We equip reception counters and ward desks with touchscreens, and their own feet take up too much of the worktop.
We need a pole mount that clamps to the rear edge of a desk and holds one screen.

1. **Volume and cost:** 20,000 a year, at a factory cost of no more than 22 euros, packed.
2. **Screens:** 15 to 27 inch, up to 380 mm high and 640 mm wide in landscape. They have M4 holes to VESA MIS-D, 75 x 75 or 100 x 100 mm.
3. **Load:** screens weigh up to 12 kg, with the centre of gravity up to 30 mm in front of the mounting face. Nothing may bend permanently at 1.5 times that weight.
4. **Height:** the screen's centre can be set anywhere from 120 to 340 mm above the desk.
5. **Aiming:** by hand, without tools and without releasing the height. Swivel at least 90 degrees each way. Tilt at least 30 degrees up and 30 down, in landscape and facing forward. Turn from landscape to portrait, but never a full turn, because cables wind up. The screen stays where it is left.
6. **Reach:** mounting face no more than 170 mm in front of the pole's centre line. Our counters are shallow.
7. **Desks:** wood or chipboard tops 10 to 60 mm thick, which must not be scuffed by tightening.
8. **Wall gap:** often only 20 mm between desk edge and wall, during fitting as well as in use.
9. **Footprint:** no more than 120 mm deep and 100 mm wide on the desk.
10. **Hand force:** no more than 100 N to secure the mount to the desk or to lock the height.
11. **Duty:** dry rooms, aimed about ten times a day for five years. Retightening is acceptable.
12. **Mass:** no more than 3.5 kg without the screen, since one fitter carries several.

**Design reasoning**

## What 12 kg does at each joint

The screen weighs 118 N and acts 30 mm in front of its mounting face. The moment grows towards the pole:

- tilt axis: 118 N x 83 mm = 9.8 N m
- swivel axis: 118 N x 133.5 mm = 15.8 N m
- pole: 118 N x 183 mm = 21.6 N m

The largest load on the clamp comes from the hand. With 100 N at 78 mm, an M12 screw gives 7.8 N m / (0.2 x 12 mm) = 3.3 kN, or about 4.2 kN with a greased thread. I size the clamp for 4.2 kN.

## Aiming without letting go of the height

| Choice | Taken | Rejected, and why |
|---|---|---|
| Swivel | own vertical joint, 50 mm in front of the pole | Turning the collar on the pole: it must be loosened, which releases the height |
| Holding the tilt | friction | A balance spring set for 9.8 N m is 5.7 N m too strong for a 5 kg screen. An adjustable one costs more; whether 22 euros allows it isn't worked out |
| Height lock | slit collar | A screw pressed on the pole: 3.6 kN on a 6 mm tip is 127 MPa, which marks the coat |
| Clamp bracket | bent steel plate | Cast aluminium yields near 160 MPa; the same section sees about 250 |
| Pole foot | one screw from below | Welding the pole to the bracket makes an awkward L to coat and pack |

The swivel and tilt axes stand 50 and 100.5 mm from the pole. The plate's face comes to 153 mm. At 30 degrees of tilt, the edge of a 380 mm high screen still clears the pole by about 37 mm.

## A clamp that takes a full hand

The bracket is an L of 7.94 mm S355, 84 mm wide. The spindle stands 52 mm from the middle of its back leg, so the leg carries 4.2 kN x 52 mm = 218 N m. Even with a screw's 17.9 mm countersink counted as a hole right through, bending and direct pull come to 323 MPa against a yield of 355. That margin is under a tenth and the thread's friction is an estimate, so a greased clamp must be tightened with 100 N and checked for a lasting bend.

The jaw is a separate L, 50 x 6.35 mm, so the bracket needs only one bend. Its leg sees 4.2 kN x 45 mm = 189 N m, or about 680 MPa across the lower screw hole. Mild steel would bend, so the jaw is C45, hardened and tempered to a yield of about 900 MPa.

The M12 spindle opens the clamp from 6 to 77 mm. The pressure plate turns freely on its tip, so it should stop when it meets the desk and not scuff it.

A level handle reaches 36 mm behind the desk edge, and the wall may be at 20. The handle therefore hinges on a cross pin. The fitter makes half a turn in front, folds it under to the other side and makes the next.

## Pole and collar

The pole is 28.575 x 2.5 mm steel tube. At 21.6 N m it sees 18 MPa. It stands in a cast base, and an M8 screw pulls on a plug welded inside it. At an estimated preload of 12 kN, the pole's end stays shut up to about 70 N m. Two notches on a cast key, and a peg into the bracket, stop the swinging screen from undoing the screw.

The collar is 54 mm high, so 48 mm of plain bore takes the moment. A 45 mm lever on an M6 stud closes its slit with about 4.37 N m / (0.2 x 6 mm) = 3.6 kN. At a friction of 0.15 on two sides this holds about 1.1 kN, less what bends the lugs. The lever can be pulled out and reset to another tooth, which also keeps it off the wall when the collar is turned.

## Three joints, three amounts of drag

**Tilt** must hold 9.8 N m. Two pairs of brass and steel discs, 33 mm across, are pressed with 3 kN: 2 x 0.17 x 3 kN x 11.6 mm = 11.8 N m. Six disc springs keep up the force as the discs wear. The discs are keyed, so the painted parts do not rub.

**Swivel** carries no weight about its own axis, so light drag is enough. Two acetal washers with bushes run under 1 kN from two disc springs.

**Rotation** runs on two more acetal washers under 2.6 kN. The hub bears on a rim between radii of 12.5 and 17 mm, which stays shut to about 17 N m; the screen applies 118 N x 44 mm = 5.2 N m. A stop screw and a lug on the hub end the travel after 328 degrees.

## Making 20,000 a year

The bracket, pole and jaw already weigh about 2 kg. The large shaped parts are therefore aluminium; zinc is about 2.4 times as dense. The volume pays for casting dies and progressive tools.

| Pieces | Material | Process | What it asks of the shape |
|---|---|---|---|
| Clamp bracket | S355 | blank, bend in one stroke, drill, powder coat | one thickness, inside radius of about one thickness |
| Jaw | C45 | progressive die, tap, harden, zinc plate | lower screw hole right at the bend, so pierced after bending |
| Spindle; handle | C45; 11SMnPb30 | turn, mill, zinc plate | bar sizes, thread relief |
| Pressure plate | S355 | blank, dish, pierce, zinc plate | shallow dish, wide radii |
| Base, screen plate | A380 aluminium | die-cast, powder coat; plate also drilled and tapped | draft, ribs, open undersides |
| Collar, link | A380 aluminium | die-cast with slides, machine the fits, coat | stock in bores and on friction faces |
| Pole; plug | S235 tube; S355 | saw, notch; blank, tap; weld, powder coat | weld kept clear of the pole's end |
| Tilt bracket | S355 | progressive die, coat | pegs half-sheared from the sheet |
| Pivot hub | zinc | die-cast, paint | drafted spigot, cored body |
| Friction discs | brass C260, spring steel | blank, tumble; phosphate the steel | flat, one thickness |
| Swivel and tilt bolts | 23MnB4 | cold head, roll thread, harden, zinc plate | modest heads |
| Washers; caps | acetal; HDPE | injection mould | even walls, draft |
| Desk pad | EPDM | die-cut | flat sheet |

The lever unit, disc springs, nuts, pivot bolt, handle pin, plain washers and remaining screws are bought. The swivel bolt is made specially so that plain shank runs through both ears. The tilt bolt is special because a stock coach bolt's 5 mm neck would pass the 3.4 mm cheek and foul the disc.

## Order of assembly

1. Join screen plate, stop screw, washers, hub and tilt bracket with the pivot bolt.
2. Stick the friction discs on their pegs with grease, slide the bracket over the link and fit the tilt bolt, springs, nut and cap.
3. Fit the lever and swivel washers to the collar, then bolt on the link and push in its caps.
4. Run the spindle into the jaw; add pressure plate and handle.
5. Stick on the pad, then screw base and pole to the bracket from below.
6. Screw on the jaw, slide on the head and cap the pole. Once the changes below are made, the catch ring goes on before the head, and the fitter screws on the jaw at the desk.

## Check against the brief

The model below still lacks the catch ring, the jaw fastened from below and made stronger at its lower screw hole, and the extra tilt springs; it can't be released without them.

| Need | Verdict |
|---|---|
| 1 Volume; cost | Processes suit 20,000 a year. Cost not shown: parts, assembly and packing must be priced against 22 euros before release. Friction joints, stock tube and a bought lever serve the aim |
| 2 Screen holes | Met: both squares, 5 mm holes |
| 3 12 kg; 1.5 times | To be tested. Tilt drag is 11.8 N m against 9.8. At 1.5 times (14.7 N m) the tilt slips, or may just hold with eight springs, and the pole sees 26 MPa |
| 4 Height | Met by the collar's travel: 56 to 383 mm, for 120 to 340. Missed with the tallest screens: one 380 mm high touches the desk below 190 mm. To the buyer: is 120 mm meant only for screens up to 240 mm high? |
| 5 Aiming | Joint travel met: swivel about 119 degrees each way, tilt over 90 each way, rotation 328 in all. Untilted, a 640 x 380 mm screen turns clear of the desk only with its centre at least 372 mm above it, so at the 340 mm asked and below, turning is missed for that size. To the buyer: may it be tilted or raised first? Swivel missed with a wall 20 mm behind the desk: a 640 mm wide screen meets it at about 39 degrees. Even the full footprint and reach put the screen's middle only 20 + 120 + 170 = 310 mm from the wall, and 90 degrees takes 320. To the buyer: will 39 degrees do there? Holding missed at 12 kg under a firm finger, otherwise to be tested |
| 6 Reach | Met: 153 mm, of 170 allowed |
| 7 Desks | Thickness met: 6 to 77 mm, for 10 to 60. Scuffing to be tested |
| 8 Wall gap | Met in use and for tightening: 14.3 mm, with the handle folded past the wall. Missed for putting on: the clamp must slide in from the desk's end, or the desk be pulled out. The jaw must be fastened from under the desk, after the bracket is lowered into the gap. Its upper screw, now 48 mm down, must then sit with its head below 8 + 2 + 60 = 70 mm of bracket, pad and top; the leg, and the spindle so that it still reaches a 10 mm top, grow by about 30 mm and have to be worked out |
| 9 Footprint | Met: 84 mm wide, of 100; 95 mm deep, of 120 |
| 10 Hand force | To be tested; the sums above use 100 N |
| 11 Duty | To be tested |
| 12 Mass | Estimated at 3.15 kg. A leg and spindle 30 mm longer add about 0.16 + 0.03 = 0.19 kg, which leaves about 0.16 kg for the ring, the springs and any thicker jaw: to be weighed |

Weak spots; the brief allows the limits on portrait tilt and on the way of turning, and the rest stay open:

- Nothing is balanced. Raising the tilt of a 12 kg screen takes 9.8 + 11.8 = 21.6 N m, about 115 N at the edge of a 380 mm high screen. The brief sets no limit for this, so the buyer must say whether the 134 N that it becomes with eight tilt springs will do; if not, an adjustable balance spring has to be worked out.
- With a 12 kg screen the tilt has 2 N m to spare, so a finger pressing the lower edge with about 10 N can move it. About 0.1 mm of disc wear uses up that margin; the nut then needs tightening. Eight tilt springs instead of six, with a longer bolt and cap, must raise the drag to about 8/6 x 11.8 = 15.7 N m, so that moving it takes 31 N; raising the screen then takes about 134 N. That puts 134 N x 190 mm - 5.2 N m = 20 N m on the rotation hub, whose rim starts to open at 17, so its play must be checked.
- With the collar loose, the user carries the screen. A clamping ring on the pole, set close under the collar before the lever is opened, must catch it; to lower the screen, the ring goes down first, in short steps. The 120 - 56 = 64 mm of spare travel leaves room, and the ring's grip needs a test.
- The largest screen in portrait meets the pole at about 25 degrees of downward tilt.
- From landscape, rotation goes only 57 degrees one way; portrait is reached the other way.
- The jaw may yield locally at the edge of its lower screw hole under a full hand. A thicker jaw, or a hole higher above the bend, must bring the stress there below yield.
- The acetal swivel bushes need a test at 1.5 times the load.

design.py (build123d, millimetres) builds the pieces and their assembly, and ends with product, the parts list, where each made piece names the folder of its shop programs. Its other words: bodies: what moves as one, the first standing still; joins: how the copies of a body hold; joints: a tree, each at 0 in the pose drawn; flexible: thin and springy; stops: copies that meet at the end of a range; order: each copy with the way it comes from, and how far; show: about six seconds of the product at work; stands: false if it is held, hung or bolted down; mounted: what a wall, door or bench holds; carries: the load of its use; yearly: how many are made in a year; spec: the ratings, loads, sizes and flows of such a product; turn: leaves its place by turning.

FILE: design.py
"""Pole monitor mount: a desk clamp, a pole, a sliding collar and a head that swivels, tilts and turns."""
from math import radians, sqrt, tan

from build123d import *


# Clamp bracket and pad
clamp_top, clamp_w, clamp_h, clamp_back, clamp_t = 140, 84, 107, 67, 7.94
clamp_foot_r, corner_r, dart_y, dart_r, dart_depth = 8, 16, 27, 4, 2.5
jaw_screws = (-48, -81)  # from the bracket's top
pad_w, pad_end, pad_t, pad_r, pad_hole = 72, 48, 2, 5, 20

# Jaw, spindle, handle and pressure plate
jaw_z, jaw_t, jaw_w, jaw_nose, jaw_h, jaw_bend_r, jaw_corner_r = 39, 6.35, 50, 18, 78, 10, 4
spindle_x, spindle_d, spindle_pitch, spindle_l, end_chamfer = 11, 12, 1.75, 98, 1.2
foot_d, foot_l, relief_d, relief_l = 12.7, 21, 9.6, 3
tip_d, tip_l, tip_thread_l, tip_drill_l = 7, 3.5, 8.5, 10
pin_z, pin_d, slot_w, slot_l = 7, 4, 4.2, 14.5
handle_d, handle_l, handle_turn, neck_d, neck_end, tongue_t, tongue_l, tongue_tail = 12.7, 78, 7, 11.5, 18, 4, 10, 5
dish_l, dish_w, dish_t, dish_depth, dish_floor_r, dish_slope, dish_bend_r, dish_hole = 78, 42, 3.04, 5, 6.8, 35, 3.5, 7.4

# Base and pole
base_rim_h, base_cone_h, base_h, ring_d = 11, 15, 19, 43
scallop_count, scallop_r, scallop_at, scallop_floor, scallop_turn = 4, 29, 58.5, 8.7, -21
base_wall, base_ribs, socket_d, base_peg_x, base_peg_d, base_peg_l, base_peg_hole = 3, 3, 29.2, -28, 6, 4, 6.4
base_gate_w, base_gate_h = 14, 1.6
pole_d, pole_wall, pole_l, pole_cap_t = 28.575, 2.5, 397, 1.6
notch_w, notch_h, plug_d, plug_z, screw_hole = 6, 3, 23.2, 5.5, 9

# Collar and lever
collar_z, collar_turn, collar_h, collar_w, collar_bore = 438.5, 20, 54, 37, 28.95
collar_front, collar_rear, lug_tip, shoulder, neck_x, neck_w, neck_h = 20, 18.5, 27.5, 17, 32, 24, 28
point_root, point_tip, point_h, point_turn = 14.5, 36, 40, 6
knuckle_x, knuckle_d, knuckle_h = 50, 35.5, 33
lock_x, lock_boss_d, lock_face = 22, 15, 21
collar_wall, slit_w, lock_hole, nut_floor, mouth_w, mouth_l = 3.2, 2, 6.6, 14.5, 1.5, 3
bush_d, bush_l, knuckle_cores, knuckle_core_r, knuckle_core_d = 12, 8, 8, 11.7, 4.8
hub_d, hub_h, lever_z, lever_l, lever_t, lever_turn, lever_rise = 14, 17, 10, 45, 4.5, 29, 15
lever_root_w, lever_tip_w, groove_x, groove_pitch, grooves = 10.5, 6, 11, 3, 3
stud_l, stud_flange_d, stud_flange_h, stem_d, stem_l, lever_pull = 45, 12, 3.5, 6, 13.8, 3.6

# Link
swivel, link_l, ear_h, washer_t, arm_w, barrel_d, barrel_l, cap_d, cap_rise = -35.5, 50.5, 15, 2, 20, 30, 29, 24, 1
arm_outer, arm_inner = [(-47, 12), (-31.5, 26.5), (-8, 33)], [(-41, 8.5), (-28, 20.5), (-8, 26)]  # the arcs of an arm, from barrel to ear
ear_floor, ear_hole, cap_seat_l, cap_wall, skirt_t, cap_grip, nut_grip, pry_w, pry_l = 3, 8.1, 4, 1.2, 1.2, 0.17, 0.25, 4.5, 2
swivel_bolt_l, swivel_thread_l, bolt_af, bolt_head_h = 57, 10.5, 13, 5.3  # plain through both ears and bushes, where a stock bolt has thread
disc_spring_t, disc_spring_cone = 0.9, 0.1  # two DIN 2093 A16 rim to rim, each pressed down from a cone of 0.35: 1 kN

# Tilt bracket, friction discs and tilt bolt
tilt, u_t, u_h, u_back, u_bend_r, disc_d, disc_t, dome_d, dome_h = 23.5, 3.42, 36, 32.5, 3.5, 33, 1.52, 23, 4.5
peg_d, peg_r, peg_h, peg_hole, square_hole, bolt_d, bolt_hole = 4, 9, 1.3, 4.2, 8.3, 8, 8.4
u_spread = 0.8  # degrees that each cheek stands open until the bolt draws it in (0.4 kN): the discs enter with 0.85 of play
tilt_bolt_l, tilt_thread_l, square_l, tilt_cap_d, tilt_cap_h, tilt_cap_r = 58, 16, 3, 23.5, 17.8, 9
spring_d, spring_t = 20, 1  # disc springs 20 x 8.2 x 1 with a free cone of 0.55, for tilt and pivot
tilt_nest, tilt_spring_cone = 3, 0.2  # two nests rim to rim: 3.4 kN over 0.7 of travel, 3 kN on the discs, 12 N m of drag; the nut sets it

# Pivot and screen plate
pivot_d, pivot_h, pivot_washer_d, pivot_washer_t = 34, 6.5, 36, 1.5
spigot_d, sleeve_d, pivot_floor, recess_d, hub_square = 16.6, 19.5, 3, 37, 8.7  # the square takes a DIN 603 M8 neck
thrust_t, spigot_gap, hub_relief_d, hub_relief_h = 2.5, 0.6, 25, 0.4
pivot_nest, pivot_spring_cone = 2, 0.14  # 2.6 kN: the hub's face stays shut to 17 N m and tips at 44
pivot_peg_r, pivot_peg_turn, pivot_peg_d, pivot_peg_hole = 11, 50, 6, 6.2
lug_turn, lug_r, lug_root_w, lug_w, lug_h = 73, 41, 25, 8, 5
vesa, vesa_hole, vesa_seat_d, vesa_seat_h = (75, 100), 5, 8.5, 3  # VESA MIS-D 75 and 100, for M4 screws
plate_h, crown_r, plate_r, web_d, web_t, plate_wall = 12.5, 460, 83.5, 103, 2.5, 3.5
arm_tip_w, arm_notch, ledge_w, ledge_h = 23, 28, 2.5, 2
stop_r, stop_boss_d, stop_boss_h = 37, 16, 12

jaw_reach = clamp_back - clamp_t - spindle_x
thread_from = foot_l + relief_l
ear_z = knuckle_h / 2 + washer_t
ear_top = ear_z + ear_h
u_inside = barrel_l / 2 + 2 * disc_t
u_outside = u_inside + u_t
disc_spring_h = disc_spring_t + disc_spring_cone
tilt_nut_z = 1.6 + 2 * (tilt_nest * spring_t + tilt_spring_cone)
spigot_l = 2 * pivot_washer_t + pivot_floor + thrust_t - spigot_gap
UP, DOWN = (Align.CENTER, Align.CENTER, Align.MIN), (Align.CENTER, Align.CENTER, Align.MAX)
flip, front, back = Rot(180, 0, 0), Rot(90, 0, 0), Rot(-90, 0, 0)
bracket_screw_at = [Pos(0, 0, -clamp_t) * flip, *[Location((clamp_back, 0, z), (0, 90, 0)) for z in jaw_screws]]  # the pole's screw, then the jaw's


def slope(degrees):
    return tan(radians(degrees))


def corner(sketch, x, y):
    return sketch.vertices().sort_by_distance((x, y, 0))[0]


def cored(d, depth, draft):
    """A cored hole, d across at its floor on z = 0."""
    Cone(d / 2, d / 2 + depth * slope(draft), depth, align=UP, mode=Mode.SUBTRACT)


def clamp_form(inset, margin):
    """All that lies inside the bracket's outer face drawn in by inset, to margin beyond its outline."""
    with BuildPart() as part:
        with BuildSketch(Plane.XZ) as side:
            with Locations((clamp_back - inset, -inset)):
                Rectangle(clamp_back + clamp_w / 2 + margin - inset, clamp_h + margin - inset, align=Align.MAX)
            fillet(corner(side, clamp_back, 0), corner_r - inset)
        extrude(amount=clamp_w / 2 + margin, both=True)
        dart_at = Location((clamp_back - corner_r, 0, -corner_r), (0, -45, 0)) * Pos(corner_r - dart_depth + dart_r, 0, 0)
        with Locations(dart_at), GridLocations(0, 2 * dart_y, 1, 2):  # two darts stiffen the bend
            Cylinder(dart_r + inset, 3 * corner_r, mode=Mode.SUBTRACT)
        if not inset:
            fillet(part.edges(Select.LAST).filter_by(GeomType.BSPLINE), 2)
    return part.part


def make_clamp_bracket():
    with BuildPart() as part:
        with BuildSketch():
            Circle(clamp_w / 2)
            Rectangle(clamp_back, clamp_w, align=(Align.MIN, Align.CENTER))
        extrude(amount=-clamp_h)
        fillet(part.edges().filter_by(Axis.X).group_by(Axis.Z)[0], clamp_foot_r)
        add(clamp_form(0, 5), mode=Mode.INTERSECT)
        add(clamp_form(clamp_t, 5), mode=Mode.SUBTRACT)
        with Locations(*bracket_screw_at):
            CounterSinkHole(screw_hole / 2, 17.92 / 2, clamp_t + 1, 90)
        with Locations((base_peg_x, 0)):
            Hole(base_peg_hole / 2)
    return part.part


def make_desk_pad():
    with BuildPart() as part:
        with BuildSketch() as outline:
            Circle(pad_w / 2)
            Rectangle(pad_end, pad_w, align=(Align.MIN, Align.CENTER))
            fillet(outline.vertices().group_by(Axis.X)[-1], pad_r)
            Circle(pad_hole / 2, mode=Mode.SUBTRACT)
        extrude(amount=pad_t)
    return part.part


def make_jaw():
    inner = jaw_reach - jaw_t
    with BuildPart() as part:
        with BuildSketch(Plane.XZ) as side:
            Polygon((-jaw_nose, 0), (jaw_reach, 0), (jaw_reach, jaw_h), (inner, jaw_h), (inner, jaw_t), (-jaw_nose, jaw_t), align=None)
            fillet(corner(side, jaw_reach, 0), jaw_bend_r + jaw_t)
            fillet(corner(side, inner, jaw_t), jaw_bend_r)
        extrude(amount=jaw_w / 2, both=True)
        fillet(part.edges().filter_by(Axis.Z).group_by(Axis.X)[0] + part.edges().filter_by(Axis.X).group_by(Axis.Z)[-1], jaw_corner_r)
        Hole(spindle_d / 2)  # M12, tapped straight through the plate before it is hardened
        with Locations(Plane.YZ.offset(jaw_reach)), Locations(*[(0, clamp_top + z - jaw_z) for z in jaw_screws]):
            Hole(8 / 2, jaw_t + 1)
    return part.part


def make_spindle():
    with BuildPart() as part:
        Cylinder(foot_d / 2, foot_l, align=UP)
        chamfer(part.edges().sort_by(Axis.Z)[0], end_chamfer)
        Cylinder(relief_d / 2, thread_from, align=UP)
        with Locations((0, 0, thread_from)):
            Cylinder(spindle_d / 2, spindle_l - thread_from, align=UP)
        chamfer(part.edges().sort_by(Axis.Z)[-1], end_chamfer)
        with Locations((0, 0, spindle_l)):
            Cylinder(tip_d / 2, tip_l, align=UP)
        with Locations((0, 0, spindle_l + tip_l)):
            CounterBoreHole(3.3 / 2, 4 / 2, tip_thread_l, tip_drill_l)
        Box(2 * spindle_d, slot_w, slot_l, align=UP, mode=Mode.SUBTRACT)
        with Locations(Pos(0, 0, pin_z) * front):
            Hole(pin_d / 2)
    return part.part


def make_handle():
    """Along z, with the pin's hole at the origin."""
    neck, grip = neck_d / 2, handle_d / 2
    with BuildPart() as part:
        with BuildSketch(Plane.XZ):
            Polygon((0, -tongue_tail), (neck - end_chamfer, -tongue_tail), (neck, end_chamfer - tongue_tail), (neck, neck_end), (grip, neck_end + grip - neck),
                    (grip, handle_l - end_chamfer), (grip - end_chamfer, handle_l), (0, handle_l), align=None)
        revolve()
        with Locations((0, 0, tongue_l)), GridLocations(0, tongue_t + handle_d, 1, 2):
            Box(handle_d, handle_d, tongue_l + tongue_tail, align=DOWN, mode=Mode.SUBTRACT)
        with Locations(front):
            Hole(pin_d / 2)
    return part.part


def dish_face(lift, rim):
    """Half the section of the pressure plate's lower face (lift 0) or upper face, out to the radius rim."""
    foot = dish_floor_r - lift * slope(dish_slope / 2)
    knee = foot + dish_depth / slope(dish_slope)
    with BuildLine() as line:
        FilletPolyline((0, lift), (foot, lift), (knee, lift + dish_depth), (rim, lift + dish_depth), radius=[dish_bend_r + dish_t - lift, dish_bend_r + lift])
    return line.line


def oblong(*lines):
    """The section that these lines enclose, run round the pressure plate's oblong."""
    run = (dish_l - dish_w) / 2
    with BuildPart() as part:
        with BuildSketch(Plane.YZ.offset(run)) as section:
            with BuildLine():
                add(lines)
                for end in (0, -1):
                    Line(*[line.vertices().sort_by(Axis.X)[end] for line in lines])
            make_face()
        revolve(axis=Axis((run, 0, 0), (0, 0, -1)), revolution_arc=180)
        extrude(section.sketch, run, (-1, 0, 0))
        mirror(about=Plane.XZ)
        mirror(about=Plane.YZ)
    return part.part


def make_pressure_plate():
    with BuildPart() as part:
        add(oblong(dish_face(0, dish_w / 2), dish_face(dish_t, dish_w / 2)))
        Hole(dish_hole / 2)
    return part.part


def scallops(grow):
    with BuildPart() as part:
        with Locations((scallop_at, 0, scallop_floor - grow)):
            Cone(scallop_r + 0.6 * grow, scallop_r + 0.6 * grow + 5, 10, align=UP)
        fillet(part.edges().sort_by(Axis.Z)[0], 4 + grow)
    return [at * part.part for at in PolarLocations(0, scallop_count, scallop_turn)]


def make_base():
    rim, ring, bore = clamp_w / 2, ring_d / 2, socket_d / 2
    with BuildPart() as hollow:  # the room between the socket, the ribs and the peg's boss
        with BuildSketch(Plane.XZ) as room:
            Polygon((bore + base_wall, 0), (rim - base_wall, 0), (rim - base_wall - 0.5, base_rim_h - base_wall), (bore + base_wall + 0.6, base_cone_h - base_wall + 0.5), align=None)
            fillet(room.vertices().sort_by(Axis.Y)[2:], 1)
        revolve()
        with Locations((base_peg_x, 0)):
            Cone(base_peg_d / 2 + 0.3, base_peg_d / 2 + 1, base_cone_h, align=UP, mode=Mode.SUBTRACT)
        with BuildSketch(), PolarLocations(bore, base_ribs, 180):
            Rectangle(rim - bore, base_wall, align=(Align.MIN, Align.CENTER))
        extrude(amount=base_cone_h, taper=-2.8, mode=Mode.SUBTRACT)
        add(scallops(base_wall), mode=Mode.SUBTRACT)
    with BuildPart() as part:
        with BuildSketch(Plane.XZ) as section:
            Polygon((0, 0), (rim, 0), (rim - 0.4, base_rim_h), (ring, base_cone_h), (ring - 0.3, base_h), (bore + 0.7, base_h), (bore, base_wall), (0, base_wall), align=None)
            fillet([corner(section, *p) for p in ((rim, base_rim_h), (ring, base_cone_h), (ring, base_h), (bore, base_h))], 1)
        revolve()
        add([*scallops(0), hollow.part], mode=Mode.SUBTRACT)
        with BuildSketch(Plane.XY.offset(base_wall)):  # a key across the socket's floor, for the pole's notches
            Rectangle(socket_d + 2, notch_w - 0.6)
        extrude(amount=notch_h - 0.5, taper=6)
        cored(screw_hole, base_h, 4)
        with Locations((0, rim)):  # a flat land on the rim, where the trim die shears the gate off
            Box(base_gate_w, 2, base_gate_h, align=(Align.CENTER, Align.MAX, Align.MIN))
        with Locations((base_peg_x, 0)):  # the peg stops the base turning on the bracket
            Cone(base_peg_d / 2 - 0.3, base_peg_d / 2, base_peg_l, align=DOWN)
    return part.part


def make_pole():
    with BuildPart() as part:
        Cylinder(pole_d / 2, pole_l, align=UP)
        Hole(pole_d / 2 - pole_wall)
        Box(2 * pole_d, notch_w, notch_h, align=UP, mode=Mode.SUBTRACT)
    return part.part


def make_pole_plug():  # tapped M8, and sunk in the pole so that the weld stays clear of the end
    return ring(bolt_d, plug_d, clamp_t)


def cap_skirt(bore, length):
    """A thin skirt below z = 0, with six crush ribs, that is squeezed into a bore."""
    r = bore / 2 + cap_grip
    with BuildPart() as part:
        Cone(r - length * slope(0.6), r, length, align=DOWN)
        chamfer(part.edges().sort_by(Axis.Z)[0], 0.4)
        with PolarLocations(r - 0.4, 6, 30):
            Cone(0.4, 0.55, length - 0.5, align=DOWN)
        with Locations(flip):
            cored(2 * (r - skirt_t), length, 1)
    return part.part


def dome(d, rim_h, height):
    with BuildPart() as part:
        with BuildSketch(Plane.XZ):
            with BuildLine():
                Polyline((0, height), (0, 0), (d / 2, 0), *[(d / 2, rim_h)] * bool(rim_h))
                TangentArc((0, height), (d / 2, rim_h), tangent=(1, 0))
            make_face()
        revolve()
    return part.part


def make_pole_cap():
    with BuildPart() as part:
        Cone(pole_d / 2, pole_d / 2 - 0.1, pole_cap_t, align=UP)
        fillet(part.edges().sort_by(Axis.Z)[-1], 1)
        add(cap_skirt(pole_d - 2 * pole_wall, 8))
    return part.part


def neck_core():
    with BuildPart() as part:
        with BuildSketch(Plane.XY.offset(-collar_h / 2)) as plan:
            half = [(-neck_x, neck_w / 2 - 2.8), (-shoulder, collar_w / 2 - 2.8), (0, collar_w / 2 - 2.8)]
            Polygon(*[(x, -y) for x, y in half], *half[::-1], align=None)
            Circle(collar_bore / 2 + collar_wall, mode=Mode.SUBTRACT)
            fillet(plan.vertices(), 1.6)
        extrude(amount=collar_h - collar_wall - 1, taper=1.5)
        split(bisect_by=Plane((collar_wall + 1 - neck_x, 0, neck_h / 2 - 1), z_dir=((neck_h - collar_h) / 2, 0, neck_x - collar_front)), keep=Keep.BOTTOM)
    return part.part


def lug_core():
    with BuildPart() as part:
        with BuildSketch(Plane.XY.offset(collar_h / 2)) as plan:
            Rectangle(lug_tip + 8, collar_w - 2 * collar_wall, align=(Align.MIN, Align.CENTER))
            Circle(collar_bore / 2 + collar_wall, mode=Mode.SUBTRACT)
            fillet(plan.vertices(), 1.6)
        extrude(amount=2.5 - collar_h / 2, taper=1.9)
    return part.part


def collar_casting():
    top, side = collar_h / 2, collar_w / 2
    with BuildPart() as part:
        with BuildSketch(Plane.XZ) as profile:
            half = [(lug_tip, 4), (collar_rear, top), (-collar_front, top), (-neck_x, neck_h / 2), (9 - knuckle_x, neck_h / 2)]
            Polygon(*half, *[(x, -z) for x, z in half[::-1]], align=None)
            fillet(profile.vertices().filter_by(lambda v: v.X > -neck_x - 1), 3)
        extrude(amount=side + 1, taper=1.5)
        with BuildSketch() as plan:  # the body narrows to the neck
            narrowing = (side - neck_w / 2) / (neck_x - shoulder)
            Polygon((-knuckle_x, 0), (-knuckle_x, narrowing * (knuckle_x - shoulder) - side), (-shoulder, -side), (lug_tip + 1, -side), (lug_tip + 1, 0), align=None)
            fillet(corner(plan, -shoulder, -side), 15)
        extrude(amount=top + 1, both=True, mode=Mode.INTERSECT)
        flank = part.faces().filter_by(lambda f: f.normal_at().Y < -0.8)
        fillet(flank.edges().filter_by(lambda e: e.length < 20 or abs(e.center().Z) > 0.1), 2)
        rib_face = Plane(Pos(-point_root, 0.1 - side, 0) * Rot(0, 0, -point_turn) * front)
        with BuildSketch(rib_face) as point:  # the side face runs on as a pointed rib
            Polygon((0, point_h / 2), (point_root - point_tip, 0), (0, -point_h / 2), align=None)
            fillet(corner(point, -point_tip, 0), 3)
        extrude(amount=-side / 2, taper=-10)
        mirror(about=Plane.XZ)
        add([neck_core(), lug_core(), flip * lug_core()], mode=Mode.SUBTRACT)
        with Locations((lock_x, 0)), Locations(front, back):
            Cone(lock_boss_d / 2 + 0.5, lock_boss_d / 2, lock_face, align=UP)
            cored(lock_hole - 2, lock_face, 2.2)
        with BuildPart():
            with Locations((-knuckle_x, 0)):
                knuckle = Cylinder(knuckle_d / 2, knuckle_h)
            fillet(knuckle.edges().filter_by(GeomType.CIRCLE), 0.5)
        with Locations(Rot(), flip):
            cored(collar_bore - 1.8, top, 1.2)
            with Locations((0, 0, top)):  # the mouths lead the pole in and spare its coat
                Cone(collar_bore / 2 - mouth_w, collar_bore / 2 + mouth_w, 2 * mouth_l, align=DOWN, mode=Mode.SUBTRACT)
            with Locations((-knuckle_x, 0)):
                cored(bush_d - 2, knuckle_h / 2, 2.5)
            with Locations((-knuckle_x, 0, 1.5)), PolarLocations(knuckle_core_r, knuckle_cores):  # cored holes under the washers
                cored(knuckle_core_d, knuckle_h / 2, 2.6)
        fillet(part.edges().filter_by(GeomType.CIRCLE).filter_by(lambda e: abs(2 * e.radius - knuckle_core_d) < 0.01), 1)
        with BuildSketch(Plane.XZ.offset(-nut_floor)):  # trap for the M6 nut
            with Locations((lock_x, 0)):
                RegularPolygon(10.2 / 2, 6, major_radius=False, rotation=30)
        extrude(amount=nut_floor - lock_face, taper=-3, mode=Mode.SUBTRACT)
    return part.part


def make_collar():
    with BuildPart() as part:
        add(collar_casting())
        Hole(collar_bore / 2)  # as bored; the stud draws it shut on the pole
        with Locations((-knuckle_x, 0)):
            Hole(bush_d / 2)
        with Locations(Pos(lock_x, 0, 0) * front):
            Hole(lock_hole / 2)
        Box(2 * lug_tip, slit_w, 2 * collar_h, align=(Align.MIN, Align.CENTER, Align.CENTER), mode=Mode.SUBTRACT)
    return part.part

def make_lever():  # the handle of a bought unit; its serration and return spring are inside
    r = hub_d / 2
    arm_plane = Plane(Pos(r, 0, lever_z) * Rot(0, -lever_rise, 0))
    with BuildPart() as part:
        with BuildSketch(arm_plane) as plan:
            Polygon((-4, -lever_root_w / 2), (lever_l - r, -lever_tip_w / 2), (lever_l - r, lever_tip_w / 2), (-4, lever_root_w / 2), align=None)
            fillet(plan.vertices().group_by(Axis.X)[-1], 2.8)
        extrude(amount=lever_t / 2, taper=18, both=True)
        fillet(part.faces().filter_by(arm_plane).edges(), 1.2)
        with Locations(arm_plane), Locations((groove_x, 0, lever_t / 2 + 0.4)), GridLocations(groove_pitch, 0, grooves, 1):  # grip grooves
            Cylinder(0.7, hub_d, rotation=(90, 0, 0), mode=Mode.SUBTRACT)
        with BuildSketch(Plane.XZ) as hub:
            Polygon((0, 0), (r - 0.25, 0), (r, lever_z), (r - 0.2, hub_h), (0, hub_h), align=None)
            fillet(corner(hub, r, hub_h), 1)
        revolve()
        with Locations((0, 0, hub_h)):
            CounterBoreHole(stem_d / 2 + 0.05, 9 / 2, hub_h - stem_l + lever_pull)
    return part.part


def make_lever_stud():  # the same unit's M6 stud, with the screw that keeps the handle on
    with BuildPart() as part:
        Cylinder(6 / 2, stud_l, align=DOWN)
        Cylinder(stud_flange_d / 2, stud_flange_h, align=UP)
        Cylinder(stem_d / 2, stud_flange_h + stem_l, align=UP)
        with Locations((0, 0, stud_flange_h + stem_l)):
            add(pan_screw())
    return part.part


def link_casting():
    r, floor = knuckle_d / 2, ear_z + ear_floor
    with BuildPart() as part:
        with BuildSketch(Plane.XZ):
            with BuildLine():
                outer = ThreePointArc(*arm_outer)
                inner = ThreePointArc(*arm_inner)
                Line(outer @ 0, inner @ 0)
                Line(outer @ 1, inner @ 1)
            make_face()
        extrude(amount=arm_w / 2, taper=3)
        fillet(part.faces().sort_by(Axis.Y)[0].edges().filter_by(GeomType.LINE, reverse=True), 3)
        mirror(about=Plane.XZ)
        with BuildSketch(Plane.XZ) as ear:
            Polygon((0, ear_z - 1), (r, ear_z - 1), (r, ear_top - 0.7), (cap_d / 2, ear_top), (0, ear_top), align=None)
            fillet(corner(ear, r, ear_top), 1.5)
        revolve()
        with Locations((0, 0, floor)):
            cored(cap_d - 2, ear_top - floor, 2.8)
        mirror(about=Plane.XY)
        with BuildSketch(Plane.XZ):  # draft on the ears' inner faces, which keep stock for milling
            Rectangle(knuckle_d + 1, 2 * ear_z - 1.9)
        extrude(amount=r, both=True, taper=-2.3, mode=Mode.SUBTRACT)
        with BuildSketch(Plane.XZ):
            with Locations((-link_l, 0)):
                Circle(barrel_d / 2)
        extrude(amount=barrel_l / 2, both=True, taper=1.5)
        ends = [Pos(-link_l, 0, 0) * side * Pos(0, 0, barrel_l / 2) for side in (front, back)]
        with Locations(*ends), GridLocations(2 * peg_r, 0, 2, 1):  # pegs that key the brass discs
            Cylinder(peg_d / 2, peg_h, align=UP)
        with Locations((-link_l, 0)), Locations(front, back):
            cored(bolt_hole - 2, barrel_l / 2, 2.6)
        with BuildSketch(*ends) as pockets:
            Circle(barrel_d / 2 - 3)
            Circle(bolt_hole / 2 + 2.5, mode=Mode.SUBTRACT)
            Rectangle(barrel_d, peg_d + 0.6, mode=Mode.SUBTRACT)
            fillet(pockets.vertices(), 1.2)
        extrude(amount=-12.5, taper=3, mode=Mode.SUBTRACT)
    return part.part


def make_link():
    with BuildPart() as part:
        add(link_casting())
        Box(knuckle_d + 2, knuckle_d + 2, 2 * ear_z, mode=Mode.SUBTRACT)
        with Locations(Pos(0, 0, ear_top), flip * Pos(0, 0, ear_top)):
            CounterBoreHole(ear_hole / 2, cap_d / 2, cap_seat_l, ear_h + 1)
        with Locations(Pos(-link_l, 0, 0) * front):
            Hole(bolt_hole / 2)
    return part.part


def make_swivel_washer():
    with BuildPart() as part:
        Cone(knuckle_d / 2, knuckle_d / 2 - 0.05, washer_t, align=UP)
        chamfer(part.edges().sort_by(Axis.Z)[-1], 0.4)  # a lead-in for the link's ears
        Cone(bush_d / 2 - 0.15, bush_d / 2 - 0.05, bush_l, align=DOWN)  # a bush in the knuckle
        with Locations(Pos(0, 0, washer_t) * flip):
            cored(bolt_d + 0.2, washer_t + bush_l, 0.6)
    return part.part


def make_swivel_cap():
    with BuildPart() as part:
        add(dome(cap_d, 0, cap_rise))
        add(cap_skirt(cap_d, cap_seat_l))
        Cylinder(cap_d / 2 - 0.5, 0.6, align=DOWN)
        with BuildSketch(Plane.XY.offset(cap_rise)), Locations((0, cap_d / 2)):  # a screwdriver goes in here and under the dome
            RectangleRounded(pry_w, 2 * pry_l, 0.5)
        extrude(amount=-cap_rise - cap_seat_l, taper=-1, mode=Mode.SUBTRACT)
    return part.part


def make_swivel_bolt():
    with BuildPart() as part:
        add(hexagon(bolt_af, bolt_head_h))
        Cylinder(bolt_d / 2, swivel_bolt_l, align=DOWN)
    return part.part


def make_tilt_bracket():
    with BuildPart() as part:
        with BuildSketch() as plan:
            Polygon((0, -u_outside), (0, -u_inside), (u_t - u_back, -u_inside), (u_t - u_back, 0), (-u_back, 0), (-u_back, -u_outside), align=None)
            fillet(corner(plan, -u_back, -u_outside), u_bend_r + u_t)
            fillet(corner(plan, u_t - u_back, -u_inside), u_bend_r)
        extrude(amount=u_h / 2, both=True)
        with BuildSketch(Plane.XZ.offset(u_inside)):
            Circle(u_h / 2)
        extrude(amount=u_t)
        with Locations(Plane.XZ.offset(u_outside)):  # the bolt's square, and half-sheared pegs that key the steel disc
            Box(square_hole, square_hole, u_t, align=DOWN, mode=Mode.SUBTRACT)
            with GridLocations(2 * peg_r, 0, 2, 1):
                Cylinder(peg_d / 2, u_t + peg_h, align=DOWN)
                Hole(peg_d / 2, peg_h)
        mirror(about=Plane.XZ)
        with Locations(Plane.YZ.offset(u_t - u_back)):
            Hole(bolt_hole / 2, u_t)
            with PolarLocations(pivot_peg_r, 2, pivot_peg_turn):
                Hole(pivot_peg_hole / 2, u_t)
    return part.part


def make_friction_disc():
    with BuildPart() as part:
        Cylinder(disc_d / 2, disc_t, align=UP)
        Hole(bolt_hole / 2)
        with GridLocations(2 * peg_r, 0, 2, 1):
            Hole(peg_hole / 2)
    return part.part


def coach_bolt(head_d, head_h, neck_l, length):
    with BuildPart() as part:
        add(dome(head_d, 1, head_h))
        Box(bolt_d, bolt_d, neck_l, align=DOWN)
        Cylinder(bolt_d / 2, length, align=DOWN)
    return part.part


def make_tilt_bolt():
    return coach_bolt(dome_d, dome_h, square_l, tilt_bolt_l)


def thimble(inset):
    """The tilt cap's outside, drawn in by inset."""
    r, height = tilt_cap_d / 2 - inset, tilt_cap_h - inset
    with BuildPart() as part:
        Cone(r, r - 0.5, height, align=UP)
        fillet(part.edges().sort_by(Axis.Z)[-1], tilt_cap_r - inset)
    return part.part


def make_tilt_cap():
    with BuildPart() as room:
        add(thimble(cap_wall))
        with BuildSketch(Plane.XY.offset(tilt_nut_z + 0.5)):  # three ribs grip flats of the nut, and the wall flexes between them
            with PolarLocations(bolt_af / 2 - nut_grip, 3, 30):
                Rectangle(6, 1.1, align=(Align.MIN, Align.CENTER))
        extrude(amount=tilt_cap_h, taper=-0.55, mode=Mode.SUBTRACT)
    with BuildPart() as part:
        add(thimble(0))
        add(room, mode=Mode.SUBTRACT)
    return part.part


def make_pivot_hub():
    with BuildPart() as part:
        Cone(pivot_d / 2, pivot_d / 2 - 0.25, pivot_h, align=UP)
        with BuildSketch():  # the lug that the stop screw meets
            lug = Polygon((0, -lug_root_w / 2), (lug_r, -lug_w / 2), (lug_r, lug_w / 2), (0, lug_root_w / 2), align=None, rotation=lug_turn - 90)
            fillet(lug.vertices(), 1.2)
        extrude(amount=lug_h, taper=2)
        Cone(hub_relief_d / 2, hub_relief_d / 2 - hub_relief_h, hub_relief_h, align=UP, mode=Mode.SUBTRACT)  # only the rim bears
        with Locations((0, 0, hub_relief_h)):  # the spigot reaches through plate and washers, over the bolt's square
            Cone(spigot_d / 2 - 0.15, spigot_d / 2, spigot_l + hub_relief_h, align=DOWN)
        with Locations((0, 0, pivot_h)), PolarLocations(pivot_peg_r, 2, pivot_peg_turn):
            Cone(pivot_peg_d / 2, pivot_peg_d / 2 - 0.1, 2.5, align=UP)
        with BuildSketch(Plane.XY.offset(pivot_h)) as pockets:
            Circle(pivot_d / 2 - 2.8)
            Circle(spigot_d / 2, mode=Mode.SUBTRACT)
            Rectangle(pivot_d, pivot_peg_d + 0.6, rotation=pivot_peg_turn, mode=Mode.SUBTRACT)
            fillet(pockets.vertices(), 1.5)
        extrude(amount=2.5 - pivot_h, taper=3, mode=Mode.SUBTRACT)
        fillet(part.edges().filter_by_position(Axis.Z, 2.49, 2.51).filter_by(lambda e: e.bounding_box().size.Z < 0.01), 0.6)
        with BuildSketch(Plane.XY.offset(-spigot_l)):
            RectangleRounded(hub_square, hub_square, 0.4)
        extrude(amount=spigot_l + pivot_h, taper=-1.7, mode=Mode.SUBTRACT)
    return part.part


def make_pivot_washer():
    sleeve_l = pivot_floor / 2 - 0.15
    with BuildPart() as part:
        Cone(pivot_washer_d / 2, pivot_washer_d / 2 - 0.05, pivot_washer_t, align=UP)
        Cone(sleeve_d / 2 - 0.1, sleeve_d / 2 - 0.05, sleeve_l, align=DOWN)  # a bush in the plate
        with Locations(Pos(0, 0, pivot_washer_t) * flip):
            cored(spigot_d + 0.2, pivot_washer_t + sleeve_l, 0.6)
    return part.part


def plate_cross(inset, drop, edge_r=0):
    """The screen plate's four arms, drawn in by inset, under its crown lowered by drop."""
    flat, root, tip = pivot_washer_d / 2, arm_notch / sqrt(2) - inset, arm_tip_w / 2 - inset
    with BuildPart() as part:
        with BuildSketch() as outline:
            with PolarLocations(0, 4, 45):
                Polygon((0, 0), (root, -root), (plate_r, -tip), (plate_r, tip), (root, root), align=None)
            Circle(plate_r - inset, mode=Mode.INTERSECT)
            fillet(outline.vertices().filter_by(lambda v: Vector(v).length < plate_r / 2), 4 + inset)
            fillet(outline.vertices().filter_by(lambda v: Vector(v).length > plate_r / 2), 6 - inset)
        extrude(amount=plate_h + 1, taper=6)
        with Locations((0, 0, plate_h - drop - sqrt(crown_r ** 2 - flat ** 2))):
            Sphere(crown_r, rotation=(0, 90, 0), mode=Mode.INTERSECT)
        split(bisect_by=Plane.XY.offset(plate_h - drop), keep=Keep.BOTTOM)
        if edge_r:
            fillet(part.faces().filter_by(GeomType.SPHERE)[0].outer_wire().edges(), edge_r)
    return part.part


def screen_plate_casting():
    """The face that the screen lies on is z = 0."""
    holes = [p for pitch in vesa for p in GridLocations(pitch, pitch, 2, 2)]
    floor = plate_h - pivot_floor
    with BuildPart() as hollow:  # the room between ribs and bosses
        add(plate_cross(plate_wall + 0.5, plate_wall))
        with BuildSketch():
            Circle(recess_d / 2 + plate_wall)
            with PolarLocations(0, 2, 45, 180):
                Rectangle(2 * plate_r, 2)
            with Locations(*holes):
                Circle(vesa_seat_d / 2 + 1.5)
        extrude(amount=plate_h, taper=-5, mode=Mode.SUBTRACT)
    with BuildPart() as part:
        Cone(web_d / 2, web_d / 2 - 0.2, web_t, align=UP)
        fillet(part.edges().sort_by(Axis.Z)[-1], 1)
        add(plate_cross(0, ledge_h, 1))
        add(plate_cross(ledge_w, 0, 1.2))
        with Locations((0, -stop_r)):
            Cone(stop_boss_d / 2, stop_boss_d / 2 - 0.6, stop_boss_h, align=UP)
            cored(3.6, stop_boss_h, 3)
        add(hollow, mode=Mode.SUBTRACT)
        with Locations(*holes):
            Hole(vesa_hole / 2)
            with Locations((0, 0, vesa_seat_h)):
                cored(vesa_seat_d, plate_h, 4)
        with Locations((0, 0, floor)):
            cored(sleeve_d - 1.2, pivot_floor, 5)
            with Locations(flip):
                cored(recess_d, floor, 3.5)
    return part.part


def make_screen_plate():
    with BuildPart() as part:
        add(screen_plate_casting())
        Hole(sleeve_d / 2)
        with Locations((0, -stop_r)):
            Hole(6 / 2)
    return part.part


# Standard parts

def ring(bore, outside, height):
    with BuildPart() as part:
        Cylinder(outside / 2, height, align=UP)
        Hole(bore / 2)
    return part.part


def hexagon(af, height):
    with BuildPart() as part:
        with BuildSketch():
            RegularPolygon(af / 2, 6, major_radius=False)
        extrude(amount=height)
    return part.part


def socket_screw(d, length, head, key, top=0):
    """head: the head's outline from the shank outward; key: the hex key's size; top: where its socket opens."""
    with BuildPart() as part:
        with BuildSketch(Plane.XZ):
            Polygon((0, top), (0, -length), (0.4 * d, -length), (d / 2, 0.1 * d - length), *head, align=None)
        revolve()
        with Locations(Pos(0, 0, top) * flip):
            add(hexagon(key, 0.45 * d), mode=Mode.SUBTRACT)
    return part.part


def countersunk_screw(d, length, key):
    return socket_screw(d, length, [(d / 2, -0.62 * d), (1.12 * d, 0)], key)


def pan_screw():
    with BuildPart() as part:
        add(dome(8, 1.4, 3.1))
        Cylinder(4 / 2, 8, align=DOWN)
        with Locations((0, 0, 1.2)), PolarLocations(0, 2, 45, 180):
            Box(4.4, 1, 2, align=UP, mode=Mode.SUBTRACT)
    return part.part


def nut(d, af, height, collar=0):
    with BuildPart() as part:
        add(hexagon(af, height))
        Cylinder(af / 2 - 0.4, height + collar, align=UP)
        Hole(d / 2)
    return part.part


def spring_pin(length):
    with BuildPart() as part:
        add(ring(2.4, pin_d + 0.08, length))  # 4.4 across when free, drawn nearly closed
        Box(pin_d, 0.3, length, align=(Align.MIN, Align.CENTER, Align.MIN), mode=Mode.SUBTRACT)
    return part.part


def disc_spring(outside, t, cone):  # a plain cone, drawn with flat seats
    with BuildPart() as part:
        with BuildSketch(Plane.XZ):
            lower = [(8.2 / 2, cone), (6.5, cone), (7, 0), (outside / 2, 0)]
            Polygon(*lower, *[(r, z + t) for r, z in lower[::-1]], align=None)
        revolve()
    return part.part


def up(z):
    return Pos(0, 0, z)


clamp_at = up(clamp_top)
pole_screw_at, *jaw_screw_at = [clamp_at * at for at in bracket_screw_at]
pole_at = clamp_at * up(base_wall)
spindle_at = Pos(spindle_x, 0, 0) * Rot(0, 0, handle_turn)
pin_at = spindle_at * up(pin_z) * front
handle_at = spindle_at * up(pin_z) * Rot(0, -90, 0)
tip_at = spindle_at * up(spindle_l + tip_l)
collar_at = up(collar_z) * Rot(0, 0, collar_turn) * Pos((collar_bore - pole_d) / 2, 0)  # the pole seats in the bore opposite the slit
boss_at = collar_at * Pos(lock_x, -lock_face, 0) * front
stud_at = boss_at * up(1.6) * Rot(0, 0, lever_turn - 90)
knuckle_at = collar_at * Pos(-knuckle_x, 0, 0)
link_at = knuckle_at * Rot(0, 0, swivel)
ear_floor_at = link_at * up(ear_z + ear_floor)
lower_floor_at = link_at * flip * up(ear_z + ear_floor)
barrel_at = link_at * Pos(-link_l, 0, 0)
u_at = barrel_at * Rot(0, tilt, 0)
far_cheek_at = u_at * back * up(u_outside)
tilt_nest_at = [up(k * spring_t) for k in range(tilt_nest)]
tilt_spring_at = [far_cheek_at * up((1.6 + tilt_nut_z) / 2) * at for at in [flip * at for at in tilt_nest_at[::-1]] + tilt_nest_at]
u_floor_at = u_at * Plane.YZ.offset(u_t - u_back).location
hub_at = u_floor_at * up(-u_t - pivot_h)
plate_at = hub_at * up(-pivot_washer_t - plate_h)
recess_at = plate_at * up(plate_h - pivot_floor) * flip

if __name__ == "__main__":
    locknut, washer = nut(bolt_d, bolt_af, 5.5, 2.5), ring(8.4, 16, 1.6)
    assembly = Compound(children=[
        clamp_at * make_clamp_bracket(),  # Clamp bracket-1
        clamp_at * up(-clamp_t - pad_t) * make_desk_pad(),  # Desk pad-1
        Pos(spindle_x, 0, jaw_z) * make_jaw(),  # Jaw-1
        *[at * countersunk_screw(8, 14, 5) for at in jaw_screw_at],  # Jaw screw
        spindle_at * make_spindle(),  # Spindle-1
        handle_at * make_handle(),  # Handle-1
        pin_at * up(-6) * spring_pin(12),  # Handle pin-1
        Pos(spindle_x, 0, spindle_l) * make_pressure_plate(),  # Pressure plate-1
        tip_at * ring(4.3, 9, 0.8),  # Retaining washer-1
        tip_at * up(0.8) * pan_screw(),  # Retaining screw, thread lock-1
        clamp_at * make_base(),  # Base-1
        pole_at * make_pole(),  # Pole-1
        pole_at * up(plug_z) * make_pole_plug(),  # Pole plug-1
        pole_screw_at * countersunk_screw(8, 25, 5),  # Pole screw-1
        pole_at * up(pole_l) * make_pole_cap(),  # Pole cap-1
        collar_at * make_collar(),  # Collar-1
        collar_at * Pos(lock_x, nut_floor, 0) * back * Rot(0, 0, 30) * nut(6, 10, 5.2),  # Lever nut-1
        boss_at * ring(6.4, 12, 1.6),  # Lever washer-1
        stud_at * make_lever_stud(),  # Lever stud-1
        stud_at * up(stud_flange_h) * make_lever(),  # Lever-1
        *[knuckle_at * side * up(knuckle_h / 2) * make_swivel_washer() for side in (Rot(), flip)],  # Swivel washer
        link_at * make_link(),  # Link-1
        *[at * washer for at in (ear_floor_at, lower_floor_at, far_cheek_at)],  # Bolt washer
        *[ear_floor_at * up(1.6 + disc_spring_h) * side * disc_spring(16, disc_spring_t, disc_spring_cone) for side in (flip, Rot())],  # Disc spring
        ear_floor_at * up(1.6 + 2 * disc_spring_h) * make_swivel_bolt(),  # Swivel bolt-1
        lower_floor_at * up(1.6) * locknut,  # Swivel locknut-1
        *[link_at * side * up(ear_top) * make_swivel_cap() for side in (Rot(), flip)],  # Swivel cap
        *[barrel_at * side * up(barrel_l / 2) * make_friction_disc() for side in (front, back)],  # Brass friction disc
        *[u_at * side * up(u_inside - disc_t) * make_friction_disc() for side in (front, back)],  # Steel friction disc
        u_at * make_tilt_bracket(),  # Tilt bracket-1
        u_at * front * up(u_outside) * make_tilt_bolt(),  # Tilt bolt-1
        *[at * disc_spring(spring_d, spring_t, tilt_spring_cone) for at in tilt_spring_at],  # Tilt spring
        far_cheek_at * up(tilt_nut_z) * locknut,  # Locknut-1
        far_cheek_at * make_tilt_cap(),  # Tilt cap-1
        hub_at * make_pivot_hub(),  # Pivot hub-1
        *[at * make_pivot_washer() for at in (plate_at * up(plate_h), recess_at)],  # Pivot washer
        plate_at * make_screen_plate(),  # Screen plate-1
        plate_at * Pos(0, -stop_r, stop_boss_h) * socket_screw(6, 8, [(3, 0), (5, 0), (5, 5.4), (4.5, 6)], 5, 6),  # Stop screw, thread lock-1
        recess_at * up(pivot_washer_t) * ring(17, 28, thrust_t),  # Thrust washer-1
        recess_at * up(pivot_washer_t + thrust_t) * coach_bolt(20.65, 4.9, 5, 30),  # Pivot bolt-1
        *[u_floor_at * up(k * spring_t) * disc_spring(spring_d, spring_t, pivot_spring_cone) for k in range(pivot_nest)],  # Pivot spring
        u_floor_at * up(pivot_nest * spring_t + pivot_spring_cone) * locknut,  # Locknut-2
    ])


def made(name, material, finish, **more):
    return {name: {"folder": name.lower().replace(" ", "_"), "material": material, "finish": finish, **more}}


def thread(male, d, pitch, start, end):
    return {"male": male, "d": d, "pitch": pitch, "from": [0, 0, start], "to": [0, 0, end]}


def along(frame, way=1):
    return frame.z_axis.direction * way


def put(copies, frame=Location(), way=1, travel=30):
    """A step of assembly: the copies come in along the frame's z axis."""
    return {"put": copies.split("; "), "from": along(frame, way), "travel": travel}


def joint(name, kind, on, moves, frame, **more):
    return {"name": name, "type": kind, "on": on, "moves": moves, "at": frame.position, "axis": along(frame), **more}


silver, plated, turn_per_mm = "#c9c9cc paint", "zinc steel", 360 / spindle_pitch
spindle_range = [(jaw_z + jaw_t - spindle_l) * turn_per_mm, (jaw_z - foot_l) * turn_per_mm]
height_range = [clamp_top + base_h + collar_h / 2 - collar_z, clamp_top + base_wall + pole_l - collar_h / 2 - collar_z]
fold_range, swivel_range, tilt_range, rotate_range = [-14, 194], [-83.3, 154.3], [-115.7, 71.6], [-270.9, 56.9]
forward = Rot(0, -90, 0)
tilt_springs = [f"Tilt spring-{k + 1}" for k in range(2 * tilt_nest)]
pivot_springs = [f"Pivot spring-{k + 1}" for k in range(pivot_nest)]
lever_unit = {"bought": f"adjustable clamping lever, zinc handle {lever_l}, stud M6 x {stud_l}, with return spring"}
locknut_8 = {"bought": "nylon-insert locknut DIN 985 M8", "material": "steel", "finish": "blackened steel", "threads": [thread(False, bolt_d, 1.25, 0, 8)]}
spring_20 = {"bought": "disc spring DIN 2093, 20 x 8.2 x 1, 1290 N", "material": "spring steel", "finish": "blackened steel"}

product = {
    "name": "Pole monitor mount with desk clamp",
    "yearly": 20000,
    "pieces": {
        **made("Clamp bracket", "structural steel S355", silver),
        **made("Desk pad", "rubber EPDM", "black rubber"),
        **made("Jaw", "steel C45", plated, threads=[thread(False, spindle_d, spindle_pitch, 0, jaw_t)]),
        **made("Spindle", "steel C45", plated, threads=[thread(True, spindle_d, spindle_pitch, spindle_l, thread_from)]),
        **made("Handle", "free-cutting steel 11SMnPb30", plated),
        **made("Pressure plate", "structural steel S355", plated),
        **made("Base", "aluminium A380", silver),
        **made("Pole", "mild steel S235", silver),
        **made("Pole plug", "structural steel S355", silver, threads=[thread(False, bolt_d, 1.25, 0, clamp_t)]),
        **made("Pole cap", "HDPE", "#c9c9cc plastic", flexible=True),
        **made("Collar", "aluminium A380", silver),
        **made("Swivel washer", "acetal (POM)", "black plastic"),
        **made("Link", "aluminium A380", silver),
        **made("Swivel bolt", "bolt steel 23MnB4", plated, threads=[thread(True, bolt_d, 1.25, swivel_thread_l - swivel_bolt_l, -swivel_bolt_l)]),
        **made("Swivel cap", "HDPE", "#c9c9cc plastic", flexible=True),
        **made("Brass friction disc", "brass C260", "brass"),
        **made("Steel friction disc", "spring steel", "blackened steel"),
        **made("Tilt bracket", "structural steel S355", silver),
        **made("Tilt bolt", "bolt steel 23MnB4", plated, threads=[thread(True, bolt_d, 1.25, tilt_thread_l - tilt_bolt_l, -tilt_bolt_l)]),
        **made("Tilt cap", "HDPE", "#c9c9cc plastic", flexible=True),
        **made("Pivot hub", "zinc", silver),
        **made("Pivot washer", "acetal (POM)", "black plastic"),
        **made("Screen plate", "aluminium A380", silver),
        "Jaw screw": {"bought": "ISO10642 M8x14", "finish": plated},
        "Pole screw": {"bought": "ISO10642 M8x25", "finish": plated},
        "Retaining screw, thread lock": {"bought": "ISO7045 M4x8", "finish": "blackened steel"},
        "Retaining washer": {"bought": "ISO7089 M4"},
        "Lever": {**lever_unit, "material": "zinc", "finish": silver},

        "Lever stud": {**lever_unit, "material": "steel", "finish": "blackened steel", "threads": [thread(True, 6, 1, 0, -stud_l)]},
        "Lever nut": {"bought": "ISO4032 M6"},
        "Lever washer": {"bought": "ISO7089 M6"},
        "Bolt washer": {"bought": "ISO7089 M8"},
        "Thrust washer": {"bought": "plain washer ISO 7092 16, 17 x 28 x 2.5", "material": "steel", "finish": plated},
        "Swivel locknut": locknut_8,
        "Locknut": locknut_8,
        "Stop screw, thread lock": {"bought": "ISO4762 M6x8", "finish": "brass"},  # steel, zinc plated and passivated yellow
        "Handle pin": {"bought": "spring pin ISO 8752 4 x 12", "material": "spring steel", "finish": "blackened steel", "flexible": True},
        "Disc spring": {"bought": "disc spring DIN 2093 A16, 16 x 8.2 x 0.9, 1000 N", "material": "spring steel", "finish": "blackened steel"},
        "Tilt spring": spring_20,
        "Pivot spring": spring_20,
        "Pivot bolt": {"bought": "coach bolt DIN 603 M8 x 30", "material": "steel", "finish": plated, "threads": [thread(True, 8, 1.25, -8, -30)]},
    },
    "bodies": {
        "clamp": ["Clamp bracket-1"],
        "spindle": ["Spindle-1", "Handle pin-1", "Retaining washer-1", "Retaining screw, thread lock-1"],
        "handle": ["Handle-1"],
        "pressure plate": ["Pressure plate-1"],
        "collar": ["Collar-1", "Lever nut-1", "Lever washer-1", "Swivel washer-1", "Swivel washer-2"],
        "stud": ["Lever stud-1"],
        "lever": ["Lever-1"],
        "link": ["Link-1", "Bolt washer-1", "Disc spring-1", "Disc spring-2", "Swivel bolt-1", "Bolt washer-2", "Swivel locknut-1", "Swivel cap-1", "Swivel cap-2",
                 "Brass friction disc-1", "Brass friction disc-2"],
        "tilt bracket": ["Tilt bracket-1", "Steel friction disc-1", "Steel friction disc-2", "Tilt bolt-1", "Bolt washer-3", *tilt_springs, "Locknut-1",
                         "Tilt cap-1", "Pivot hub-1", "Pivot washer-1", "Pivot washer-2", "Thrust washer-1", "Pivot bolt-1", *pivot_springs, "Locknut-2"],
        "screen plate": ["Screen plate-1", "Stop screw, thread lock-1"],
    },
    "joins": [["Desk pad-1", "Clamp bracket-1", "glue"], ["Handle pin-1", "Spindle-1", "press"], ["Pole cap-1", "Pole-1", "press"],
              ["Swivel cap-1", "Link-1", "press"], ["Swivel cap-2", "Link-1", "press"], ["Tilt cap-1", "Locknut-1", "press"],
              ["Pole plug-1", "Pole-1", "weld"]],  # a MIG fillet of 2.5 all round, inside the tube's mouth
    "joints": [
        joint("clamp screw", "screw", "clamp", "spindle", spindle_at, pitch=spindle_pitch, range=spindle_range),
        joint("fold", "hinge", "spindle", "handle", pin_at, range=fold_range, holds_by=["Handle pin-1", "Handle-1"]),
        joint("plate spin", "hinge", "spindle", "pressure plate", tip_at),
        joint("height", "turn-slide", "clamp", "collar", up(collar_z), range={"slide": height_range, "turn": [-180, 180]}, after={"lock": 180},
              comes_out=True, holds_by=["Collar-1", "Pole-1"]),
        joint("lock", "screw", "collar", "stud", stud_at, pitch=1, range=[0, 8 * 360], comes_out=True),  # it tightens about one turn past 0, as the slit closes
        joint("lever pull", "slide", "stud", "lever", stud_at, range=[0, lever_pull], holds_by=["Lever-1", "Lever stud-1"]),  # pulled out, it also turns to another tooth
        joint("swivel", "hinge", "collar", "link", knuckle_at, range=swivel_range, holds_by=["Swivel washer-1", "Link-1"]),  # and the lower washer
        joint("tilt", "hinge", "link", "tilt bracket", barrel_at * back, range=tilt_range, holds_by=["Brass friction disc-1", "Steel friction disc-1"]),  # and the far pair
        joint("rotate", "hinge", "tilt bracket", "screen plate", plate_at, range=rotate_range, holds_by=["Pivot washer-1", "Screen plate-1"]),  # and the washer in the recess
    ],
    "stops": [
        {"joint": "clamp screw", "at": spindle_range[0], "between": ["Pressure plate-1", "Jaw-1"]},
        {"joint": "clamp screw", "at": spindle_range[1], "between": ["Spindle-1", "Jaw-1"]},
        {"joint": "height.slide", "at": height_range[0], "between": ["Collar-1", "Base-1"]},
        *[{"joint": "lever pull", "at": end, "between": ["Lever-1", "Lever stud-1"]} for end in (0, lever_pull)],
        *[{"joint": "swivel", "at": end, "between": ["Tilt bracket-1", "Collar-1"]} for end in swivel_range],  # the angles shift with the tilt
        {"joint": "tilt", "at": tilt_range[0], "between": ["Stop screw, thread lock-1", "Link-1"]},  # in landscape; in portrait it goes 3 degrees further
        {"joint": "tilt", "at": tilt_range[1], "between": ["Tilt bracket-1", "Link-1"]},
        *[{"joint": "rotate", "at": end, "between": ["Stop screw, thread lock-1", "Pivot hub-1"]} for end in rotate_range],
    ],
    "order": [
        {"group": "plate", "steps": [
            {"put": ["Screen plate-1"]}, put("Stop screw, thread lock-1; Pivot washer-1", plate_at), put("Pivot hub-1", plate_at), put("Tilt bracket-1", plate_at),
            put("Pivot washer-2", recess_at), put("Thrust washer-1", recess_at), put("Pivot bolt-1", recess_at, travel=45),
            *[put(copy, plate_at, travel=50) for copy in (*pivot_springs, "Locknut-2")],
            # Damping grease holds the four friction discs on their pegs until the bolt is in
            *[{"put": [f"Steel friction disc-{k}"], "path": [along(u_at * side, -2), along(plate_at, 40)]} for k, side in ((1, front), (2, back))]]},
        {"group": "link", "steps": [
            {"put": ["Link-1"]}, put("Brass friction disc-1", barrel_at * front), put("Brass friction disc-2", far_cheek_at), put("@plate", plate_at, -1, 50),
            put("Tilt bolt-1", far_cheek_at, -1, 65), *[put(copy, far_cheek_at) for copy in ("Bolt washer-3", *tilt_springs, "Locknut-1", "Tilt cap-1")]]},
        {"group": "head", "steps": [
            {"put": ["Collar-1"]}, put("Lever nut-1", stud_at, -1), put("Lever washer-1", stud_at), put("Lever stud-1; Lever-1", stud_at, travel=50),
            put("Swivel washer-1"), put("Swivel washer-2", flip), put("@link", link_at * forward, travel=50),
            put("Bolt washer-1"), put("Disc spring-1"), put("Disc spring-2"), put("Swivel bolt-1", travel=70), put("Bolt washer-2", flip), put("Swivel locknut-1", flip),
            put("Swivel cap-1"), put("Swivel cap-2", flip)]},
        {"group": "jaw", "steps": [
            {"put": ["Jaw-1"]}, put("Spindle-1", flip, travel=70), put("Pressure plate-1"), put("Retaining washer-1"), put("Retaining screw, thread lock-1"),
            put("Handle-1", handle_at), put("Handle pin-1", pin_at)]},
        {"group": "pole", "steps": [{"put": ["Pole-1"]}, put("Pole plug-1", flip)]},
        {"put": ["Clamp bracket-1"]}, put("Desk pad-1", flip), put("Base-1"), put("@pole"), put("Pole screw-1", flip),
        put("@jaw", forward, travel=110), put("Jaw screw-1; Jaw screw-2", jaw_screw_at[0]), put("@head", travel=140), put("Pole cap-1"),
    ],
    "show": [
        {"move": {"clamp screw": 720, "plate spin": -720}, "seconds": 1},
        {"move": {"lock": 180}, "seconds": 0.5},
        {"move": {"height.slide": -170}, "seconds": 1},
        {"move": {"lock": 0}, "seconds": 0.5},
        {"move": {"swivel": -swivel, "tilt": -tilt}, "seconds": 1},
        {"move": {"rotate": -90}, "seconds": 1},
        {"move": {"swivel": 90, "tilt": -50}, "seconds": 1},
    ],
    "carries": [{"on": ["Screen plate-1"], "newtons": 118}],
    "stands": False,
    "mounted": ["Clamp bracket-1"],  # the desk holds it between pad and pressure plate
    "spec": {"mates": [["Screen plate-1", f"VESA {pitch}"] for pitch in vesa],
             "loads": [{"on": "Screen plate-1", "newtons": 118, "way": [0, 0, -1], "at": (plate_at * up(-30)).position},
                       {"joint": "clamp screw", "newtons": 100}, {"joint": "lock", "newtons": 100}]},
}
